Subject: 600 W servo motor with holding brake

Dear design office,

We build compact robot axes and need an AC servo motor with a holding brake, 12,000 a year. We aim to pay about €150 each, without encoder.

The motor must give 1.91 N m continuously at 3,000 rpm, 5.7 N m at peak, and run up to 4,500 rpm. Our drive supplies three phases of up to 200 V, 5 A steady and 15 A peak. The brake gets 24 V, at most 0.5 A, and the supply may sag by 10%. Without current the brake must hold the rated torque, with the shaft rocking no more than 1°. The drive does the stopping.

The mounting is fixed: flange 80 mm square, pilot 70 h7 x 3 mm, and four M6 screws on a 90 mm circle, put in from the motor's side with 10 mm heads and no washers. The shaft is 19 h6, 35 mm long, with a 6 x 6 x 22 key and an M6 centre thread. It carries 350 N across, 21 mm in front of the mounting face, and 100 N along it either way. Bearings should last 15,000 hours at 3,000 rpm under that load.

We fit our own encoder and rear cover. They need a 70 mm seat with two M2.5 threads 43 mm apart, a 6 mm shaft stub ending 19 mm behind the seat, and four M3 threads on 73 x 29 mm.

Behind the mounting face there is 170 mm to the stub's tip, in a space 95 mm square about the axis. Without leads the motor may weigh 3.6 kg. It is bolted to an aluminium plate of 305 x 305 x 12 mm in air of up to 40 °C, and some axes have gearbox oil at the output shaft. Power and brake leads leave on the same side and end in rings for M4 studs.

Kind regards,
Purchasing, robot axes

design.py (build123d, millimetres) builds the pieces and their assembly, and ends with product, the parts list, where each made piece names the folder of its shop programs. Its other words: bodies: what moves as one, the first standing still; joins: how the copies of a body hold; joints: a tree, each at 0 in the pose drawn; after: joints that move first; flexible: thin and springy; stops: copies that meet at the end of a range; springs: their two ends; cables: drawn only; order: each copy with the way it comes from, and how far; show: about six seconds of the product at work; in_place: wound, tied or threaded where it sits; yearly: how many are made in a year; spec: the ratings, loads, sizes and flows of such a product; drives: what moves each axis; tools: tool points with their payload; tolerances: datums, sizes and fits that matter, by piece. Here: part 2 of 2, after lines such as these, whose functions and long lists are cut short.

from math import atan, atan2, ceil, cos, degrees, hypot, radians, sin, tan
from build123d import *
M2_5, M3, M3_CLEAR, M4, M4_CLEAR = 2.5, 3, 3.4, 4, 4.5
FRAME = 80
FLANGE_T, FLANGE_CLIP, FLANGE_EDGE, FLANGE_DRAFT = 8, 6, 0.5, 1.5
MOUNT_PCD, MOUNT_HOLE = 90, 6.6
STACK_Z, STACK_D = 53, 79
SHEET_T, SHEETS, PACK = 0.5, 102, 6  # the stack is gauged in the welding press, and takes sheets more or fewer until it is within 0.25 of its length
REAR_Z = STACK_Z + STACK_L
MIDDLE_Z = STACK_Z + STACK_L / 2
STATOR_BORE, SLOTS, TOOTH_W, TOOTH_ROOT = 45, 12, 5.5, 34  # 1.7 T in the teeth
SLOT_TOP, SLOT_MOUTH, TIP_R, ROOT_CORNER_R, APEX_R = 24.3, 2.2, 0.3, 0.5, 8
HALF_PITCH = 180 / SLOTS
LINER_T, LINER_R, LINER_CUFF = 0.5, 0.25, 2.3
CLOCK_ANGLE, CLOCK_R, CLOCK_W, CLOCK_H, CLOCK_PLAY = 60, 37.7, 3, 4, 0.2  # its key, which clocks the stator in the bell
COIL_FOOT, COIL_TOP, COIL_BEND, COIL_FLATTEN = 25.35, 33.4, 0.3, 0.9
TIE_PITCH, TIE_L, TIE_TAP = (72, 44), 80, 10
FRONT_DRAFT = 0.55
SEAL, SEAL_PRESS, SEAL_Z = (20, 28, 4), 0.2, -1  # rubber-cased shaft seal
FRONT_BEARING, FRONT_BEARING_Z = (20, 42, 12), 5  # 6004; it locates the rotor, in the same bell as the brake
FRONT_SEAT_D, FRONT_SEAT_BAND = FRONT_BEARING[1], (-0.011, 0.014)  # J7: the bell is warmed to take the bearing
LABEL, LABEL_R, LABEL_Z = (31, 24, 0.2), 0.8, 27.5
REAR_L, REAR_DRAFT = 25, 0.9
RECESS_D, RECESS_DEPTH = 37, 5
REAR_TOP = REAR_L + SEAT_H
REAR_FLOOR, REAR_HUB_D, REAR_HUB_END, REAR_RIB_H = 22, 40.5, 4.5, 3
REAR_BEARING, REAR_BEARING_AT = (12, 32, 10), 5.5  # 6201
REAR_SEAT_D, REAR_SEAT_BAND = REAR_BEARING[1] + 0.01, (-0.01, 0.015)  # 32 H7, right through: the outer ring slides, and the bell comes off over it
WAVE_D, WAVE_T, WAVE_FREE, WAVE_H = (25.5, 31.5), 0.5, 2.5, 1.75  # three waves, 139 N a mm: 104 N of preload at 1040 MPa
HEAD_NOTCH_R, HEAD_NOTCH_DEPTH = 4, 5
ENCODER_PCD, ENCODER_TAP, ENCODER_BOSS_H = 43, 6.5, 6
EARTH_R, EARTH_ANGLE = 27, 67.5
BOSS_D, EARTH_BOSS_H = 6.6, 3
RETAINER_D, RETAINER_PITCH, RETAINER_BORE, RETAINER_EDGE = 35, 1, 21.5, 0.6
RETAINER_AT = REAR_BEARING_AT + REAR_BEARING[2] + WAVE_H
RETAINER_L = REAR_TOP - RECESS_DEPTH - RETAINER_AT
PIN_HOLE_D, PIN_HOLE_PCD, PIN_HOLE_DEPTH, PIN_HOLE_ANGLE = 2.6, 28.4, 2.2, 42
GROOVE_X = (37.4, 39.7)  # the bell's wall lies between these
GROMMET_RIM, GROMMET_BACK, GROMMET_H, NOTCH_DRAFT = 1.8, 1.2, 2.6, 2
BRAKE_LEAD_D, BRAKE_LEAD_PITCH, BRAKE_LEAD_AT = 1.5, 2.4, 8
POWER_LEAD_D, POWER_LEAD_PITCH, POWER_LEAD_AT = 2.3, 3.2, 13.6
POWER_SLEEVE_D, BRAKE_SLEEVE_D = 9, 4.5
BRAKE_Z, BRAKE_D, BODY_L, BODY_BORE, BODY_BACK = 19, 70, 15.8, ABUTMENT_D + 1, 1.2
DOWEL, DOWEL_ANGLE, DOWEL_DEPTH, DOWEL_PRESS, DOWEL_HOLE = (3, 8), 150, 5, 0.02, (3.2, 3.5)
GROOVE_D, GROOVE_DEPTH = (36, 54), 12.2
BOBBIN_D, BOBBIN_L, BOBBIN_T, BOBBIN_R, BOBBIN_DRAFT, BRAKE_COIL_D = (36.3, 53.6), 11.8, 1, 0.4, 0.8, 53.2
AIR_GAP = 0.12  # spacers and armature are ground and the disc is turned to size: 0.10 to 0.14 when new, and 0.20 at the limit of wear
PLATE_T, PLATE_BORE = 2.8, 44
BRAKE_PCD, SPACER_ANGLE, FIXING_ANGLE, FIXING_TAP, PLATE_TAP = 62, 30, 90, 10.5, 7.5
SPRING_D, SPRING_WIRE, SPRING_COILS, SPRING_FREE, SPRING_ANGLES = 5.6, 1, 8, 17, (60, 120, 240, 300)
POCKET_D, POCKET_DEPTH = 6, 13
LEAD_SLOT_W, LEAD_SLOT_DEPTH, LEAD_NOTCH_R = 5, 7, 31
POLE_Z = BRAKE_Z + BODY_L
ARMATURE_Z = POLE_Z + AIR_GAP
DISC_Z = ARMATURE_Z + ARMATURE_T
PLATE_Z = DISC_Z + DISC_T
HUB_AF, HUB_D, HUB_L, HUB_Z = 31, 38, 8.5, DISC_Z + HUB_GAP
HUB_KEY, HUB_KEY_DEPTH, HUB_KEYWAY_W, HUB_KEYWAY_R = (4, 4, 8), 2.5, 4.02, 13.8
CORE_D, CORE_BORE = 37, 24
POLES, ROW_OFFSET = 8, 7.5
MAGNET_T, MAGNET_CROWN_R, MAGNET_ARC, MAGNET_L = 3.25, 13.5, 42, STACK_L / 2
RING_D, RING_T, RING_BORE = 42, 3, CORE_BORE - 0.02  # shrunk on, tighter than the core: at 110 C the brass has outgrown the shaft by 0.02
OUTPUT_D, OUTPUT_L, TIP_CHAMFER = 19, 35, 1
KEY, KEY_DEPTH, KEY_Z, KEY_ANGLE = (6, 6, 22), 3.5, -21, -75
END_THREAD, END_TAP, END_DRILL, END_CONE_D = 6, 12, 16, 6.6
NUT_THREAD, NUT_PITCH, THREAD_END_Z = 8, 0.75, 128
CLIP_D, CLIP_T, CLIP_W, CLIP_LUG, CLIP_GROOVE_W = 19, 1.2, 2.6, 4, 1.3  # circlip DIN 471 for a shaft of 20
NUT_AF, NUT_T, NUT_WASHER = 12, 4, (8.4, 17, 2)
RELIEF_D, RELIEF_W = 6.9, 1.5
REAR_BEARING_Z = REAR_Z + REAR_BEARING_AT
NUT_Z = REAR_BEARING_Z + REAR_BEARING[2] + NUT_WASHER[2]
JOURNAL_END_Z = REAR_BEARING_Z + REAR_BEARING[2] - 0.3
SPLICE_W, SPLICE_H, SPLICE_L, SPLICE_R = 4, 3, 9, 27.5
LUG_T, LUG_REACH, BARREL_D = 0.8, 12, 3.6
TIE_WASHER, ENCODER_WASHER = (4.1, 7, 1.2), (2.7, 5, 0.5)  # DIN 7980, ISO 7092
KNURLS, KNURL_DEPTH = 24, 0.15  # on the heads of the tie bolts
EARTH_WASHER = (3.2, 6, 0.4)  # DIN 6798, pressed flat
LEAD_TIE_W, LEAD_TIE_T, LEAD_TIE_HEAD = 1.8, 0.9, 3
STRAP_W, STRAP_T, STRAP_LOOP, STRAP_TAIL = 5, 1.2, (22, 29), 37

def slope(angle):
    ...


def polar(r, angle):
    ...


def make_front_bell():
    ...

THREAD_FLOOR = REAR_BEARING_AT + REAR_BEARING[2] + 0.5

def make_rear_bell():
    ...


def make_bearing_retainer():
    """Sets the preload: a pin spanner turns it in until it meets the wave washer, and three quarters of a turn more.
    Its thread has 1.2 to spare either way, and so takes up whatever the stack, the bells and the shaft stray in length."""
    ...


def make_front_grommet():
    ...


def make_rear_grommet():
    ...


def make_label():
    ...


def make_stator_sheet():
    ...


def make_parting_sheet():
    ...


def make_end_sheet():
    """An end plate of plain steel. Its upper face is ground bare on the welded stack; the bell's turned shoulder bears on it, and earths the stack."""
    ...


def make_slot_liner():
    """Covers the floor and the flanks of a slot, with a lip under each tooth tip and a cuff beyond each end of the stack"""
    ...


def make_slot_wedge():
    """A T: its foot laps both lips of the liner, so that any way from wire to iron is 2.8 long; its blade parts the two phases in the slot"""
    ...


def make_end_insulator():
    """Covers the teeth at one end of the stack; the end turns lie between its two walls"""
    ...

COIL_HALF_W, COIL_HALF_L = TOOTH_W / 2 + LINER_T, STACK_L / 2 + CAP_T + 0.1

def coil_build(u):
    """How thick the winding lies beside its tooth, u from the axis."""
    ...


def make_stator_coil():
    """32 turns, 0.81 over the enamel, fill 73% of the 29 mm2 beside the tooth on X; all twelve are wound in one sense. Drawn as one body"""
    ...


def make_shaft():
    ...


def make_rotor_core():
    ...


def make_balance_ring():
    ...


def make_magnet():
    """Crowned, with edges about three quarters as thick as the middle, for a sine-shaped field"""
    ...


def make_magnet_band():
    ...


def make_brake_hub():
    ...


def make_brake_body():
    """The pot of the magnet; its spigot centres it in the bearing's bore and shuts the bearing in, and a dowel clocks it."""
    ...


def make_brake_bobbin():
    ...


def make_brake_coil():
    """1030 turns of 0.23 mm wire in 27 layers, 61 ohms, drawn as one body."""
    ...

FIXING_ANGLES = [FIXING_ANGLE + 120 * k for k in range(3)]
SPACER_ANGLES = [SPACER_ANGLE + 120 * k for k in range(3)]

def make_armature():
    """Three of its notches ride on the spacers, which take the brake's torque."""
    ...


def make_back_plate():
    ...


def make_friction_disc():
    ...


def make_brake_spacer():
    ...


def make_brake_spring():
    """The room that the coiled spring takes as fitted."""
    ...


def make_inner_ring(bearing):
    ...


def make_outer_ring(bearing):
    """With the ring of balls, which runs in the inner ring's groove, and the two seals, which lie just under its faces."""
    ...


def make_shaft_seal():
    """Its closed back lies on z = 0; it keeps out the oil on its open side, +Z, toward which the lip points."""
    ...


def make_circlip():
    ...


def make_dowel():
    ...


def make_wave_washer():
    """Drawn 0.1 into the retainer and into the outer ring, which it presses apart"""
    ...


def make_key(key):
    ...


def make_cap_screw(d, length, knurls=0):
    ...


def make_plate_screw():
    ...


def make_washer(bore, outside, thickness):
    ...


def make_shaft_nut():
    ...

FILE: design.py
def make_ring_terminal(bore, outside):
    """The eye lies on z = 0, the crimped barrel along X."""
    with BuildPart() as terminal:
        with BuildSketch():
            Circle(outside / 2)
            Rectangle(LUG_REACH / 2 + 1, BARREL_D - 1, align=(Align.MIN, Align.CENTER))
            Circle(bore / 2, mode=Mode.SUBTRACT)
        extrude(amount=LUG_T)
        with BuildSketch(Plane.YZ.offset(LUG_REACH / 2)):
            with Locations((0, BARREL_D / 2)):
                Circle(BARREL_D / 2)
                Circle(POWER_LEAD_D / 2, mode=Mode.SUBTRACT)
        extrude(amount=LUG_REACH / 2)
    return terminal.part


def make_splice():
    """A sleeve along Y, crimped flat, in shrink tube"""
    with BuildPart() as splice:
        with BuildSketch(Plane.XZ):
            RectangleRounded(SPLICE_W, SPLICE_H, 0.7)
            Circle(POWER_LEAD_D / 2, mode=Mode.SUBTRACT)
        extrude(amount=SPLICE_L / 2, both=True)
    return splice.part


def make_lead_tie():
    """Drawn tight round the four power leads behind their grommet, it takes a pull off the splices"""
    bundle = POWER_LEAD_PITCH + POWER_LEAD_D
    with BuildPart() as tie:
        with BuildSketch(Plane.YZ):
            RectangleRounded(bundle + 2 * LEAD_TIE_T, bundle + 2 * LEAD_TIE_T, POWER_LEAD_D / 2 + LEAD_TIE_T)
            RectangleRounded(bundle, bundle, POWER_LEAD_D / 2, mode=Mode.SUBTRACT)
        extrude(amount=-LEAD_TIE_W)
        with Locations((0, 0, bundle / 2)):
            Box(LEAD_TIE_HEAD, LEAD_TIE_HEAD, LEAD_TIE_HEAD, align=(Align.MAX, Align.CENTER, Align.MIN))
    return tie.part


def make_cable_tie():
    """The loop stands on z = 0 in the XZ plane; the tail slants up from its head."""
    width, height = STRAP_LOOP
    with BuildPart() as tie:
        with BuildSketch(Plane.XZ):
            with Locations((0, height / 2)):
                SlotOverall(height, width, rotation=90)
                SlotOverall(height - 2 * STRAP_T, width - 2 * STRAP_T, rotation=90, mode=Mode.SUBTRACT)
        extrude(amount=STRAP_W / 2, both=True)
        with Locations(Pos(0, 0, height + 1) * Rot(0, -42, 0)):
            Box(5.5, STRAP_W + 3, 6)
            fillet(edges(Select.LAST).filter_by(lambda edge: edge.length == 5.5), 0.8)
            Box(STRAP_TAIL, STRAP_W, STRAP_T, align=(Align.MIN, Align.CENTER, Align.CENTER))
    return tie.part


# ================================================================ Places
MOTOR = Location(Plane((0, 0, FRAME / 2), x_dir=(0, 1, 0), z_dir=(1, 0, 0)))
FLIP = Rot(180, 0, 0)


def at(z, angle=0.0, r=0.0):
    """A place in the motor: z along the axis, turned by angle from the leads' side, r out from the axis."""
    return MOTOR * Rot(0, 0, angle) * Pos(r, 0, z)


def point(z, angle=0.0, r=0.0):
    return list(at(z, angle, r).position)


def end_turn_z(r):
    """The top of the rear end turns, r out from the axis."""
    return MIDDLE_Z + COIL_HALF_L + COIL_FLATTEN * coil_build(r)


def splice_place(name):
    """Bedded on the sloping end turn of its tooth."""
    return at(end_turn_z(SPLICE_R), SPLICE_TEETH[name], SPLICE_R) * Rot(0, -degrees(atan(COIL_FLATTEN * slope(HALF_PITCH))), 0) * Pos(0, 0, SPLICE_H / 2)


TIE_PLACES = [MOTOR * place for place in GridLocations(*TIE_PITCH, 2, 2)]
TIE_HEAD_Z = REAR_Z + REAR_L - HEAD_NOTCH_DEPTH
SLOT_ANGLES = [2 * HALF_PITCH * k for k in range(SLOTS)]
SHEET_KINDS = ["End" if k in (0, SHEETS - 1) else "Stator" if k % PACK else "Parting" for k in range(SHEETS)]
BOBBIN_Z = POLE_Z - GROOVE_DEPTH
LABEL_PLACE = MOTOR * Pos(-FRAME / 2, 0, FLANGE_T) * Rot(0, FRONT_DRAFT - 90, 0) * Pos(LABEL_Z - FLANGE_T, 0, 0)
EARTH_PLACE = at(REAR_Z + REAR_FLOOR - EARTH_BOSS_H, EARTH_ANGLE, EARTH_R) * Rot(0, 0, 95) * FLIP
LOW_LEAD_Z, HIGH_LEAD_Z = REAR_Z + POWER_LEAD_AT - POWER_LEAD_PITCH / 2, REAR_Z + POWER_LEAD_AT + POWER_LEAD_PITCH / 2
SPLICE_TEETH = {"U": 165, "V": 285, "W": 75, "star": 345}  # angles
STRAP_PLACE = Pos(120, 88.5, 0) * Rot(0, 0, 116)

POWER_SLEEVE = [
    (127, 105, 22), (133, 132, 26), (138, 161, 36), (136, 178, 49), (124, 184, 65), (104, 179, 80), (87, 165, 86), (75, 139, 82), (71, 115, 70),
    (77, 94, 53), (90, 82, 36), (107, 79, 21), (122, 85, 15), (137, 99, 11), (145, 121, 9), (143, 147, 10), (125, 171, 8), (95, 182, 5), (70, 171, 5),
    (57, 144, 5), (68, 108, 5), (97, 87, 5), (121, 87, 6), (159, 83, 5), (188, 78, 5), (210, 81, 5), (229, 90, 5), (240, 96, 5)]
BRAKE_SLEEVE = [
    (96, 67, 30), (108, 79, 28), (118, 93, 19), (130, 111, 14), (135, 132, 16), (128.5, 149, 27), (110, 153, 50), (95, 141, 64), (85, 125, 68), (81, 109, 65),
    (87, 96, 54), (97, 89, 39), (107, 87, 23), (120, 92, 14), (134, 109, 9), (137, 137, 11), (122, 160, 24), (99, 158, 41), (80, 142, 47), (69, 121, 42),
    (67, 101, 31), (81, 91, 18), (101, 91, 12), (118, 94, 9), (139, 99, 3), (155, 108, 3), (161, 129, 3), (149, 147, 3), (131, 157, 3)]


def fan(sleeve, heading, reach, step, count):
    """Places on the floor for the terminals beyond a sleeve's end, with their barrels toward it."""
    return [Pos(*sleeve[-1][:2]) * Rot(0, 0, heading + (k - (count - 1) / 2) * step) * Pos(reach, 0) * Rot(0, 0, 180) for k in range(count)]


POWER_TERMINALS, BRAKE_TERMINALS = fan(POWER_SLEEVE, 32, 38, 15, 4), fan(BRAKE_SLEEVE, 162, 34, 17, 2)


# ================================================================ Wiring
TAIL_D, TAIL_BEND, LEAD_BEND = 1, 3.4, 7.5  # sleeved ends of the winding wire
COIL_START, COIL_FINISH = -4, 4  # degrees from the tooth: every coil of every phase is entered at its start and left at its finish
JUMPER_Z, LEAD_R = REAR_Z + 10.2, 28.5
# First coil, radius of the jumpers, radius of the tail to the star point. With four pole pairs the phases lie at 180, 300 and 60 electrical degrees
PHASES = {"U": (135, 31.3, 25.8), "V": (255, 32.3, 30.2), "W": (105, 33.3, 26.8)}
SPLICE_Z = end_turn_z(SPLICE_R) + SPLICE_H / 2


def cable(d, finish, points):
    """A cable through points; at each it runs along the circle through that point and its neighbours."""
    points = [Vector(*p) for p in points]
    chords = [b - a for a, b in zip(points, points[1:])]
    ways = [chords[0], *(a.normalized() * b.length + b.normalized() * a.length for a, b in zip(chords, chords[1:])), chords[-1]]
    return {"d": d, "finish": finish, "through": [["frame", list(p), list(way.normalized())] for p, way in zip(points, ways)]}


def local(x, y, z):
    return list((MOTOR * Pos(x, y, z)).position)


def round_axis(*stations):
    """A way round the axis that eases from one station (z, angle, r) to the next."""
    points = [point(*stations[0])]
    for (z, angle, r), (next_z, next_angle, next_r) in zip(stations, stations[1:]):
        steps = ceil(abs(next_angle - angle) / 10)
        for share in (k / steps for k in range(1, steps + 1)):
            ease = share * share * (3 - 2 * share)
            points.append(point(z + (next_z - z) * ease, angle + (next_angle - angle) * share, r + (next_r - r) * ease))
    return points


def rise(angle, way, r):
    """Up from a coil's end turn, and over into the way round at the jumpers' height; also gives the station reached."""
    turn = way * degrees(TAIL_BEND / r)
    bend = [point(JUMPER_Z - TAIL_BEND * (1 - sin(radians(t))), angle + turn * (1 - cos(radians(t))), r) for t in (0, 30, 60)]
    return [point(end_turn_z(r) - 0.8, angle, r), *bend], (JUMPER_Z, angle + turn, r)


def into_splice(name, side, *stations):
    """Round the axis and down into the mouth on that side (1: toward greater angles) of a splice."""
    tooth = SPLICE_TEETH[name] + 360 * round((stations[-1][1] - SPLICE_TEETH[name]) / 360)
    mouth, middle = (list((splice_place(name) * Pos(0, y, 0)).position) for y in (side * SPLICE_L / 2, 0))
    return [*round_axis(*stations, (SPLICE_Z, tooth + side * 16, SPLICE_R + 0.4)), mouth, middle]


def phase_wires(name):
    """From the phase's splice through its four coils, each from start to finish, to the star point."""
    first, r, star_r = PHASES[name]
    coils = [first + 90 * k for k in range(4)]
    yield into_splice(name, 1 if first > SPLICE_TEETH[name] else -1, (end_turn_z(SPLICE_R) - 0.2, first + COIL_START, SPLICE_R))
    for coil, next_coil in zip(coils, coils[1:]):
        (up, start), (down, end) = rise(coil + COIL_FINISH, 1, r), rise(next_coil + COIL_START, -1, r)
        yield [*up, *round_axis(start, end), *down[::-1]]
    finish, over_star = coils[-1] + COIL_FINISH, SPLICE_TEETH["star"] + 45
    if finish < over_star:
        yield into_splice("star", 1, (end_turn_z(star_r) - 0.2, finish, star_r))
    else:
        up, start = rise(finish, -1, star_r)
        yield [*up, *into_splice("star", 1, start, (JUMPER_Z, over_star, star_r))]


def to_grommet(z, y, side, bend):
    """From the way round on that side of the rear grommet into its hole at y, z, and out."""
    x = ((LEAD_R + LEAD_BEND) ** 2 - (POWER_LEAD_PITCH / 2 + LEAD_BEND) ** 2) ** 0.5
    turn = [local(x - bend * sin(radians(t)), y + side * bend * (1 - cos(radians(t))), z) for t in (75, 50, 25, 0)]
    return [*turn, local(GROOVE_X[0], y, z), local(GROOVE_X[1] + GROMMET_H, y, z), local(GROOVE_X[1] + GROMMET_H + 2, y, z)]


def in_bundle(path, across, up):
    """The way of one lead that lies beside the middle of its bundle."""
    path = [Vector(*p) for p in path]
    ways = [(b - a).normalized() for a, b in zip([path[0], *path], [*path[1:], path[-1]])]
    sides = [way.cross(Vector(0, 0, 1)).normalized() for way in ways]
    return [list(p + side * across + side.cross(way) * up) for p, way, side in zip(path, ways, sides)]


def into_barrel(terminal):
    return [list((terminal * Pos(x, 0, BARREL_D / 2)).position) for x in (LUG_REACH + 2, LUG_REACH, LUG_REACH / 2 + 1)]


def power_lead(name, z, side, terminal):
    y = side * POWER_LEAD_PITCH / 2
    if name == "earth":  # a service loop of 150 the long way round the hub: the bell lies beside the motor while the lug is screwed in
        lug_z = REAR_Z + REAR_FLOOR - EARTH_BOSS_H - BARREL_D / 2
        loop = round_axis((lug_z, 115, 31.5), (lug_z, 200, 30), (z, 280, LEAD_R), (z, 332, LEAD_R - POWER_LEAD_PITCH))
        inside = [*into_barrel(EARTH_PLACE)[::-1], *loop, *to_grommet(z, y, -1, LEAD_BEND + POWER_LEAD_PITCH)]
    else:
        over_v = [(LOW_LEAD_Z, -60, LEAD_R), (LOW_LEAD_Z, -135, LEAD_R - 1)] if z == HIGH_LEAD_Z else []
        inside = [*into_splice(name, -side, (z, side * 23, LEAD_R), *over_v)[::-1], *to_grommet(z, y, side, LEAD_BEND)]
    across = 1.2 if z == HIGH_LEAD_Z else -1.2
    outside = in_bundle([(116, 57, 39), (115.5, 69, 35), (117.5, 81, 29), (120.5, 90, 24.5), *POWER_SLEEVE], across, 1.2 * side)
    return [*inside, *outside, *into_barrel(terminal)]


def brake_lead(side, terminal):
    """From the coil through the slot in the pole and the notches of both plates to the front grommet."""
    bend, z_in, z_out, y = 4.8, POLE_Z - LEAD_SLOT_DEPTH + 2, STACK_Z - BRAKE_LEAD_AT, side * BRAKE_LEAD_PITCH / 2
    x = GROOVE_X[0] - GROMMET_BACK - bend
    inside = [
        (BRAKE_COIL_D / 2 - 1.5, z_in), *[(x - bend * (1 - sin(radians(t))), z_in + bend * (1 - cos(radians(t)))) for t in (0, 30, 60, 90)],
        *[(x + bend * (1 - cos(radians(t))), z_out - bend * (1 - sin(radians(t)))) for t in (0, 30, 60, 90)], (GROOVE_X[1], z_out), (GROOVE_X[1] + GROMMET_H + 0.5, z_out)]
    outside = in_bundle([(48, 50, 43), (56, 56, 48), (66, 59, 47), (77, 61, 40), (87, 63, 33), *BRAKE_SLEEVE], 0, 0.85 * side)
    return [*[local(u, y, z) for u, z in inside], *outside, *into_barrel(terminal)]


if __name__ == "__main__":
    stator_sheet, parting_sheet, end_sheet = make_stator_sheet(), make_parting_sheet(), make_end_sheet()
    liner, wedge, coil, insulator, splice = make_slot_liner(), make_slot_wedge(), make_stator_coil(), make_end_insulator(), make_splice()
    magnet, balance_ring, spring, spacer = make_magnet(), make_balance_ring(), make_brake_spring(), make_brake_spacer()
    tie_bolt, brake_screw, encoder_screw, plate_screw = make_cap_screw(M4, TIE_L, KNURLS), make_cap_screw(M3, 25), make_cap_screw(M2_5, 6), make_plate_screw()
    tie_washer, encoder_washer = make_washer(*TIE_WASHER), make_washer(*ENCODER_WASHER)
    terminal = make_ring_terminal(4.3, 8)
    assembly = Compound(children=[
        at(0) * make_front_bell(),  # Front bell-1
        at(REAR_Z) * make_rear_bell(),  # Rear bell-1
        *[at(STACK_Z + k * SHEET_T) * stator_sheet for k in range(SHEETS) if SHEET_KINDS[k] == "Stator"],  # Stator sheet
        *[at(STACK_Z + k * SHEET_T) * parting_sheet for k in range(SHEETS) if SHEET_KINDS[k] == "Parting"],  # Parting sheet
        at(STACK_Z + SHEET_T) * FLIP * end_sheet,  # End sheet-1
        at(REAR_Z - SHEET_T) * end_sheet,  # End sheet-2
        *[at(MIDDLE_Z, angle) * liner for angle in SLOT_ANGLES],  # Slot liner
        *[at(MIDDLE_Z, angle, SLOT_TOP + LINER_T) * wedge for angle in SLOT_ANGLES],  # Slot wedge
        at(STACK_Z, CLOCK_ANGLE) * FLIP * insulator,  # End insulator-1
        at(REAR_Z, CLOCK_ANGLE) * insulator,  # End insulator-2
        *[at(MIDDLE_Z, angle + HALF_PITCH) * coil for angle in SLOT_ANGLES],  # Stator coil
        *[splice_place(name) * splice for name in SPLICE_TEETH],  # Splice
        at(0, KEY_ANGLE) * make_shaft(),  # Shaft-1
        at(KEY_Z, KEY_ANGLE, OUTPUT_D / 2 - KEY_DEPTH) * make_key(KEY),  # Output key-1
        at(STACK_Z) * make_rotor_core(),  # Rotor core-1
        *[at(z) * balance_ring for z in (STACK_Z - RING_T, REAR_Z)],  # Balance ring
        *[at(STACK_Z + row * MAGNET_L, row * ROW_OFFSET + k * 360 / POLES) * magnet for row in range(2) for k in range(POLES)],  # Magnet
        at(STACK_Z) * make_magnet_band(),  # Magnet band-1
        at(HUB_Z + HUB_L / 2, KEY_ANGLE, CORE_BORE / 2 - HUB_KEY_DEPTH) * make_key(HUB_KEY),  # Hub key-1
        at(HUB_Z, KEY_ANGLE) * make_brake_hub(),  # Brake hub-1
        at(BRAKE_Z) * make_brake_body(),  # Brake body-1
        at(BOBBIN_Z) * make_brake_bobbin(),  # Brake bobbin-1
        at(BOBBIN_Z + BOBBIN_T) * make_brake_coil(),  # Brake coil-1
        *[at(POLE_Z - POCKET_DEPTH, angle, BRAKE_PCD / 2) * spring for angle in SPRING_ANGLES],  # Brake spring
        *[at(POLE_Z, angle, BRAKE_PCD / 2) * spacer for angle in SPACER_ANGLES],  # Brake spacer
        at(ARMATURE_Z) * make_armature(),  # Armature-1
        at(DISC_Z, KEY_ANGLE) * make_friction_disc(),  # Friction disc-1
        at(PLATE_Z) * make_back_plate(),  # Back plate-1
        *[at(PLATE_Z + PLATE_T - 0.04, angle, BRAKE_PCD / 2) * plate_screw for angle in SPACER_ANGLES],  # Plate screw
        *[at(POLE_Z, angle, BRAKE_PCD / 2) * brake_screw for angle in FIXING_ANGLES],  # Brake screw
        at(BRAKE_Z - DOWEL_DEPTH, DOWEL_ANGLE, BRAKE_PCD / 2) * make_dowel(),  # Brake dowel-1
        at(SEAL_Z + SEAL[2]) * FLIP * make_shaft_seal(),  # Shaft seal-1
        at(FRONT_BEARING_Z - CLIP_T) * make_circlip(),  # Circlip-1
        at(REAR_BEARING_Z + REAR_BEARING[2]) * make_wave_washer(),  # Wave washer-1
        at(FRONT_BEARING_Z) * make_inner_ring(FRONT_BEARING),  # Front bearing inner ring-1
        at(FRONT_BEARING_Z) * make_outer_ring(FRONT_BEARING),  # Front bearing outer ring-1
        at(REAR_BEARING_Z) * make_inner_ring(REAR_BEARING),  # Rear bearing inner ring-1
        at(REAR_BEARING_Z) * make_outer_ring(REAR_BEARING),  # Rear bearing outer ring-1
        at(NUT_Z - NUT_WASHER[2]) * make_washer(*NUT_WASHER),  # Shaft washer-1
        at(NUT_Z, 20) * make_shaft_nut(),  # Shaft nut-1
        at(REAR_Z + RETAINER_AT, PIN_HOLE_ANGLE) * make_bearing_retainer(),  # Bearing retainer-1
        *[place * Pos(0, 0, TIE_HEAD_Z) * tie_washer for place in TIE_PLACES],  # Tie washer
        *[place * Pos(0, 0, TIE_HEAD_Z + TIE_WASHER[2]) * tie_bolt for place in TIE_PLACES],  # Tie bolt
        *[at(REAR_Z + REAR_TOP, angle, ENCODER_PCD / 2) * encoder_washer for angle in (90, 270)],  # Encoder washer
        *[at(REAR_Z + REAR_TOP + ENCODER_WASHER[2], angle, ENCODER_PCD / 2) * encoder_screw for angle in (90, 270)],  # Encoder screw
        EARTH_PLACE * make_ring_terminal(3.2, 6),  # Earth lug-1
        EARTH_PLACE * Pos(0, 0, LUG_T) * make_washer(*EARTH_WASHER),  # Earth washer-1
        EARTH_PLACE * Pos(0, 0, LUG_T + EARTH_WASHER[2]) * make_cap_screw(M3, 8),  # Earth screw-1
        at(STACK_Z) * make_front_grommet(),  # Front grommet-1
        at(REAR_Z) * make_rear_grommet(),  # Rear grommet-1
        at(REAR_Z + POWER_LEAD_AT, 0, GROOVE_X[0] - GROMMET_BACK) * make_lead_tie(),  # Lead tie-1
        LABEL_PLACE * make_label(),  # Label-1
        *[place * terminal for place in POWER_TERMINALS + BRAKE_TERMINALS],  # Ring terminal
        STRAP_PLACE * make_cable_tie(),  # Cable tie-1
    ])


def copies(name, count):
    return [f"{name}-{k + 1}" for k in range(count)]


def put(names, way, travel):
    return {"put": [names] if isinstance(names, str) else names, "from": way, "travel": travel}


def wind(names):
    return {"put": [names] if isinstance(names, str) else names, "in_place": "wound"}


def thread(male, d, pitch, start, end):
    return [{"male": male, "d": d, "pitch": pitch, "from": [0, 0, start], "to": [0, 0, end]}]


REAR, FRONT, UP = [1, 0, 0], [-1, 0, 0], [0, 0, 1]
SHEET_NAMES = [f"{kind} sheet-{SHEET_KINDS[:k + 1].count(kind)}" for k, kind in enumerate(SHEET_KINDS)]
MAGNETS, COILS, LINERS, WEDGES = copies("Magnet", 2 * POLES), copies("Stator coil", SLOTS), copies("Slot liner", SLOTS), copies("Slot wedge", SLOTS)
BLACK, COPPER = "#3b3d39 paint", "#b4642d paint"

product = {
    "name": "AC servo motor, 600 W, with holding brake",
    "yearly": 12000,
    "pieces": {
        # The mounting face, the pilot and the encoder's seat are masked, and stay bare aluminium; each bell has one outer finish here
        "Front bell": {"folder": "front_bell", "material": "aluminium A380", "finish": BLACK},
        "Rear bell": {"folder": "rear_bell", "material": "aluminium A380", "finish": BLACK, "inside": "aluminium",
                      "threads": thread(False, RETAINER_D, RETAINER_PITCH, REAR_TOP - RECESS_DEPTH, THREAD_FLOOR + 1.5)},
        "Stator sheet": {"folder": "stator_sheet", "material": "electrical steel M400-50A", "finish": BLACK},
        "Parting sheet": {"folder": "parting_sheet", "material": "electrical steel M400-50A", "finish": BLACK},
        "End sheet": {"folder": "end_sheet", "material": "steel DC01", "finish": BLACK},
        "Slot liner": {"folder": "slot_liner", "material": "PPSU", "finish": "white plastic"},
        "Slot wedge": {"folder": "slot_wedge", "material": "PPSU", "finish": "white plastic"},
        "End insulator": {"folder": "end_insulator", "material": "PPS-GF40", "finish": "#e6dfc8 plastic"},
        "Shaft": {"folder": "shaft", "material": "steel C45", "finish": "steel",
                  "threads": thread(False, END_THREAD, 1, -OUTPUT_L, END_TAP - OUTPUT_L) + thread(True, NUT_THREAD, NUT_PITCH, JOURNAL_END_Z + RELIEF_W, THREAD_END_Z)},
        "Rotor core": {"folder": "rotor_core", "material": "steel C45", "finish": "steel"},
        "Balance ring": {"folder": "balance_ring", "material": "brass C360", "finish": "brass"},
        "Brake hub": {"folder": "brake_hub", "material": "steel C45", "finish": "blackened steel"},
        "Brake body": {"folder": "brake_body", "material": "mild steel S235", "finish": "zinc steel"},
        "Brake bobbin": {"folder": "brake_bobbin", "material": "PBT-GF30 V0", "finish": "#e6dfc8 plastic"},
        "Brake spring": {"folder": "brake_spring", "material": "spring steel", "finish": "steel"},
        "Brake spacer": {"folder": "brake_spacer", "material": "cold-heading steel C10C", "finish": "steel"},
        "Armature": {"folder": "armature", "material": "mild steel S235", "finish": "zinc steel"},
        "Friction disc": {"folder": "friction_disc", "material": "bakelite", "finish": "#5a4632 plastic"},
        "Back plate": {"folder": "back_plate", "material": "mild steel S235", "finish": "zinc steel"},
        "Bearing retainer": {"folder": "bearing_retainer", "material": "free-cutting steel 11SMnPb30", "finish": "zinc steel",
                             "threads": thread(True, RETAINER_D, RETAINER_PITCH, 0, RETAINER_L)},
        "Front grommet": {"folder": "front_grommet", "material": "rubber NBR", "finish": "black rubber"},

        "Rear grommet": {"folder": "rear_grommet", "material": "rubber FKM", "finish": "black rubber"},  # it sits at the motor's hot end
        "Label": {"folder": "label", "material": "PET", "finish": "#cfe3ee plastic"},
        "Stator coil": {"bought": "enamelled copper winding wire 0.75 mm, class F, 32 turns, 4 A", "material": "copper", "finish": COPPER, "grams": 17},
        "Brake coil": {"bought": "enamelled copper winding wire 0.23 mm, class F, 1030 turns: 24 V 9.4 W", "material": "copper", "finish": COPPER, "grams": 55},
        "Magnet": {"bought": "arc magnet NdFeB N38SH, nickel-plated, 15 x 25.5 x 3.25", "material": "steel", "finish": "chrome", "grams": 8.3},
        "Magnet band": {"bought": "glass banding tape in epoxy, 0.25 mm", "material": "glass", "finish": "#d8d3a4 plastic", "grams": 3},
        # Both bearings are sealed and greased for life, the rear one with seals and grease for 150 C; balls, cage and seals go with the outer ring
        "Front bearing inner ring": {"bought": "BEARING 6004"},
        "Front bearing outer ring": {"bought": "BEARING 6004"},
        "Rear bearing inner ring": {"bought": "BEARING 6201"},
        "Rear bearing outer ring": {"bought": "BEARING 6201"},
        "Wave washer": {"bought": f"wave spring washer {WAVE_D[0]} x {WAVE_D[1]} x {WAVE_T} for a 32 mm bearing, 3 waves, {WAVE_FREE} high", "material": "spring steel",
                        "finish": "blackened steel", "grams": 1, "flexible": True},
        "Circlip": {"bought": "circlip DIN 471 20 x 1.2", "material": "spring steel", "finish": "blackened steel", "grams": 1.3, "flexible": True},
        "Brake dowel": {"bought": f"ISO2338 {DOWEL[0]}x{DOWEL[1]}"},
        "Shaft seal": {"bought": "radial shaft seal 20 x 28 x 4, NBR", "material": "rubber NBR", "finish": "black rubber", "grams": 2},
        "Output key": {"bought": "parallel key DIN 6885 A 6 x 6 x 22", "material": "steel C45", "finish": "steel", "grams": 6},
        "Hub key": {"bought": "parallel key DIN 6885 A 4 x 4 x 8", "material": "steel C45", "finish": "steel", "grams": 1},
        "Shaft nut": {"bought": "thin hexagon nut M8 x 0.75, 12 across flats, 4 high, yellow zinc", "material": "steel", "finish": "brass", "grams": 3,
                      "threads": thread(False, NUT_THREAD, NUT_PITCH, 0, NUT_T)},
        "Shaft washer": {"bought": "shim washer 8.4 x 17 x 2, yellow zinc", "material": "steel", "finish": "brass", "grams": 2.7},
        "Tie bolt": {"bought": f"ISO4762 M4x{TIE_L}", "finish": "blackened steel"},
        "Tie washer": {"bought": "spring lock washer DIN 7980 4", "material": "spring steel", "finish": "blackened steel", "grams": 0.2},
        "Brake screw": {"bought": "ISO4762 M3x25", "finish": "blackened steel"},
        "Plate screw": {"bought": "ISO10642 M3x16", "finish": "blackened steel"},
        "Encoder screw": {"bought": "ISO4762 M2.5x6", "finish": "blackened steel"},
        "Encoder washer": {"bought": "small washer ISO 7092 2.5", "material": "steel", "finish": "zinc steel", "grams": 0.05},
        "Earth screw": {"bought": "ISO4762 M3x8", "finish": "zinc steel"},
        "Earth washer": {"bought": "serrated lock washer DIN 6798 A 3.2", "material": "spring steel", "finish": "zinc steel", "grams": 0.05},
        "Lead tie": {"bought": "cable tie 1.8 x 71, PA46, 150 C", "material": "PA6", "finish": "white plastic", "grams": 0.1, "flexible": True},  # PA6 stands for PA46
        "Earth lug": {"bought": "crimp ring terminal M3, 1.25 mm2, 19 A", "material": "copper", "finish": "zinc steel", "grams": 0.5},
        "Ring terminal": {"bought": "crimp ring terminal M4, 1.25 mm2, 19 A", "material": "copper", "finish": "zinc steel", "grams": 0.6},
        "Splice": {"bought": "insulated crimp splice terminal 1.25 mm2, 19 A, PVDF sleeve for 175 C", "material": "copper", "finish": "white plastic", "grams": 0.4},
        "Cable tie": {"bought": "cable tie 5 x 130", "material": "PA6", "finish": "#7a72d0 plastic", "grams": 1, "flexible": True},
    },
    # The bearing seats open with heat, and only their press fits keep hub and balance rings in place along the shaft
    "tolerances": {
        "Front bell": {"features": [{"at": [FRONT_SEAT_D / 2, 0, FRONT_BEARING_Z + FRONT_BEARING[2] / 2], "size": list(FRONT_SEAT_BAND)}]},
        "Rear bell": {"features": [{"at": [REAR_SEAT_D / 2, 0, REAR_BEARING_AT + REAR_BEARING[2] / 2], "size": list(REAR_SEAT_BAND)}]},
        "Brake hub": {"features": [{"at": [-CORE_BORE / 2, 0, HUB_L / 2], "size": "H6"}]},
        "Balance ring": {"features": [{"at": [RING_BORE / 2, 0, RING_T / 2], "size": "JS7"}]},
    },
    # The friction disc turns with the hub and floats along it; it is listed with the rotor
    "bodies": {
        "frame": ["Front bell-1"],
        "rotor": ["Shaft-1", "Output key-1", "Rotor core-1", *copies("Balance ring", 2), *MAGNETS, "Magnet band-1", "Hub key-1", "Brake hub-1", "Friction disc-1",
                  "Front bearing inner ring-1", "Circlip-1", "Rear bearing inner ring-1", "Shaft washer-1", "Shaft nut-1"],
        "armature": ["Armature-1"],
    },
    # The shaft nut only backs up a press fit, and takes 2 N m. It and the brake's six screws are set with threadlocker, which isn't listed
    "joins": [
        *[[a, b, "weld"] for a, b in zip(SHEET_NAMES, SHEET_NAMES[1:])],  # four TIG seams without filler, from end to end: they hold the stack and bond every sheet to earth
        ["End insulator-1", SHEET_NAMES[0], "glue"], ["End insulator-2", SHEET_NAMES[-1], "glue"],  # impregnating varnish, as below
        *[[coil, liner, "glue"] for coil, liner in zip(COILS, LINERS)],
        *[[wedge, liner, "glue"] for wedge, liner in zip(WEDGES, LINERS)],
        *[[splice, COILS[round(tooth / (2 * HALF_PITCH) - 0.5)], "glue"] for splice, tooth in zip(copies("Splice", 4), SPLICE_TEETH.values())],
        *[[liner, "End insulator-1", "glue"] for liner in LINERS],
        *[[name, "Shaft-1", "press"] for name in ("Rotor core-1", *copies("Balance ring", 2), "Brake hub-1", "Hub key-1", "Output key-1",
                                                  "Front bearing inner ring-1", "Rear bearing inner ring-1")],
        *[[name, "Rotor core-1", "glue"] for name in MAGNETS],
        ["Magnet band-1", "Magnet-1", "tie"],  # wound round all sixteen, and cured
        ["Brake coil-1", "Brake bobbin-1", "linked"], ["Brake bobbin-1", "Brake body-1", "glue"],  # resin fills groove and slot, and grips the leads; it isn't drawn
        ["Shaft seal-1", "Front bell-1", "press"], ["Brake dowel-1", "Front bell-1", "press"],
        ["Circlip-1", "Shaft-1", "snap"],
        ["Bearing retainer-1", "Rear bell-1", "glue"],  # threadlocker keeps the preload as set
        ["Label-1", "Front bell-1", "glue"],
    ],
    "joints": [
        {"name": "brake", "type": "slide", "on": "frame", "moves": "armature", "at": point(ARMATURE_Z), "axis": FRONT, "range": [0, AIR_GAP]},
        {"name": "rotor", "type": "hinge", "on": "frame", "moves": "rotor", "at": point(MIDDLE_Z), "axis": REAR, "after": {"brake": AIR_GAP}},
    ],
    "stops": [
        {"joint": "brake", "at": 0, "between": ["Armature-1", "Friction disc-1"]},
        {"joint": "brake", "at": AIR_GAP, "between": ["Armature-1", "Brake body-1"]},
    ],
    # Four springs give 203 N; on two faces at radius 25.5 the brake holds 3.6 N m with a friction of 0.35, and still 2.2 N m with 0.21.
    # At 130 C and 10% under voltage the coil has 254 of its 403 ampere-turns. With the iron's share taken off, it then draws the armature
    # with 350 N over the widest new gap, and with 230 N at the limit of wear, where the springs give 199 N.
    "springs": [{"copy": name, "from": ["frame", point(POLE_Z - POCKET_DEPTH, angle, BRAKE_PCD / 2)], "to": ["armature", point(ARMATURE_Z, angle, BRAKE_PCD / 2)]}
                for name, angle in zip(copies("Brake spring", 4), SPRING_ANGLES)],
    # 12 teeth, 8 poles, 128 turns a phase in star: 0.49 N m an ampere at the shaft, 600 W at 3000 rpm, 4500 rpm at most (135 V between lines).
    "drives": [{"joint": "rotor", "by": ["Stator coil-1", "Magnet-1"], "rated": 1.91, "peak": 5.7, "speed": 27000, "brake": True}],
    "tools": [{"on": "Shaft-1", "at": point(KEY_Z), "payload_kg": 35}],
    # Supply: both rails come from the drive in its cabinet, which is left out; the leads end in ring terminals.
    #   Motor rail: the drive's inverter, 3 phases to 200 V, 3.9 A steady, 11.7 A peak. Red U, white V and black W (0.75 mm2) pass the rear grommet
    #     to a splice each; from there the winding wire runs through four coils in series to the star splice. Green: earth, to its own screw in the rear bell.
    #     Earth goes on through the bell's bare shoulder, the ground end sheet and the welds to every sheet, and that way and through the tie bolts to the front bell.
    #   Brake rail: 24 V DC, 0.39 A, through the drive's brake relay with its clamp diode. Two blue leads (0.3 mm2) pass the front grommet to the brake coil.
    #   The cabinet holds the fuses of both rails, the overload trip and the covered terminal block. Its stop button cuts both rails, and the springs close the brake.
    #   The encoder, which the drive needs to time the phases, has a cable of its own and is not fitted.
    #   About 95 W of heat leave through the bare stack and the flange. The splices are bedded on the end turns in the winding's resin.
    #   The resin, the sleeves on the winding's ends and the cross-linked insulation of the four power leads are of class F.
    "cables": [
        cable(POWER_LEAD_D, "#e0525c plastic", power_lead("U", HIGH_LEAD_Z, -1, POWER_TERMINALS[0])),
        cable(POWER_LEAD_D, "#e8e2c0 plastic", power_lead("V", LOW_LEAD_Z, -1, POWER_TERMINALS[3])),
        cable(POWER_LEAD_D, "black plastic", power_lead("W", LOW_LEAD_Z, 1, POWER_TERMINALS[2])),
        cable(POWER_LEAD_D, "#6fae58 plastic", power_lead("earth", HIGH_LEAD_Z, 1, POWER_TERMINALS[1])),
        *[cable(BRAKE_LEAD_D, "#3c84c6 plastic", brake_lead(side, terminal)) for side, terminal in zip((-1, 1), BRAKE_TERMINALS)],
        *[cable(TAIL_D, "#d9a441 plastic", wire) for name in PHASES for wire in phase_wires(name)],
        cable(POWER_SLEEVE_D, "#3b3d39 plastic", POWER_SLEEVE),
        cable(BRAKE_SLEEVE_D, "#3b3d39 plastic", BRAKE_SLEEVE),
    ],
    "order": [
        {"group": "stator", "steps": [
            {"put": SHEET_NAMES[:1]},
            *[put(name, REAR, 5) for name in SHEET_NAMES[1:]],
            put(LINERS, REAR, 60),
            put("End insulator-1", FRONT, 10),
            put("End insulator-2", REAR, 10),
            wind(COILS),
            put(WEDGES, REAR, 65),
            put(copies("Splice", 4), REAR, 10),
            put("Rear grommet-1", REAR, 25),  # threaded on all four leads; the bell's open notch slides over it later
            {"put": ["Lead tie-1"], "in_place": "tied"},
        ]},
        {"group": "brake coil", "steps": [{"put": ["Brake bobbin-1"]}, wind("Brake coil-1")]},
        {"group": "brake", "steps": [
            {"put": ["Brake body-1"]},
            put("@brake coil", REAR, 15),
            put(copies("Brake spring", 4) + copies("Brake spacer", 3), REAR, 15),
            put("Armature-1", REAR, 10),
            put("Friction disc-1", REAR, 10),
            put("Back plate-1", REAR, 10),
            put(copies("Plate screw", 3), REAR, 20),
        ]},
        {"group": "rotor", "steps": [
            {"put": ["Shaft-1"]},
            put("Balance ring-1", REAR, 105),
            put("Rotor core-1", REAR, 100),
            put(MAGNETS[:POLES], REAR, 100),
            put(MAGNETS[POLES:], REAR, 75),
            put("Balance ring-2", REAR, 50),
            wind("Magnet band-1"),
            put("Hub key-1", [0, *polar(1, KEY_ANGLE)], 20),
            put("Brake hub-1", FRONT, 85),
            put("@brake", FRONT, 85),
            put(["Front bearing inner ring-1", "Front bearing outer ring-1"], FRONT, 60),
            put("Circlip-1", FRONT, 45),
            put(["Rear bearing inner ring-1", "Rear bearing outer ring-1"], REAR, 45),
            put("Shaft washer-1", REAR, 35),
            put("Shaft nut-1", REAR, 35),
        ]},
        {"group": "rear bell", "steps": [  # beside the stator, within the reach of the earth lead's loop
            {"put": ["Rear bell-1"]},
            put("Earth lug-1", FRONT, 30),
            put("Earth washer-1", FRONT, 30),
            put("Earth screw-1", FRONT, 35),
        ]},
        {"put": ["Front bell-1"]},
        put("Shaft seal-1", REAR, 60),
        put("Brake dowel-1", REAR, 45),
        put("@rotor", REAR, 95),
        put(copies("Brake screw", 3), REAR, 140),
        put("Front grommet-1", REAR, 25),
        put("@stator", REAR, 110),
        put("@rear bell", REAR, 55),
        put(copies("Tie washer", 4), REAR, 30),
        put(copies("Tie bolt", 4), REAR, 110),
        put("Wave washer-1", REAR, 35),
        put("Bearing retainer-1", REAR, 35),
        put(copies("Encoder washer", 2), REAR, 25),
        put(copies("Encoder screw", 2), REAR, 30),
        put("Output key-1", [0, *polar(1, KEY_ANGLE)], 10),
        put("Label-1", [0, -1, 0], 10),
        put(copies("Ring terminal", 6), UP, 10),
        {"put": ["Cable tie-1"], "in_place": "tied"},
    ],
    "show": [
        {"move": {"brake": AIR_GAP}, "seconds": 0.4},
        {"move": {"rotor": 90}, "seconds": 0.7},
        {"move": {"rotor": 180}, "seconds": 0.7},
        {"move": {"rotor": 1080}, "seconds": 2.2, "steady": True},
        {"move": {"rotor": 720}, "seconds": 1.6},
        {"move": {"brake": 0}, "seconds": 0.4},
    ],
    "spec": {
        "grams": 3200,
        "volts": 200, "watts": 600,  # the motor rail and the output at the shaft; the brake's own 24 V rail isn't named here
        "mates": [["Front bell-1", f"PCD {MOUNT_PCD}"], ["Shaft-1", f"M{END_THREAD}"]],
        "loads": [{"on": "Shaft-1", "newtons": 350, "way": [0, 0, -1], "at": point(KEY_Z)}, {"joint": "rotor", "newton_metres": 5.7}],
    },
}
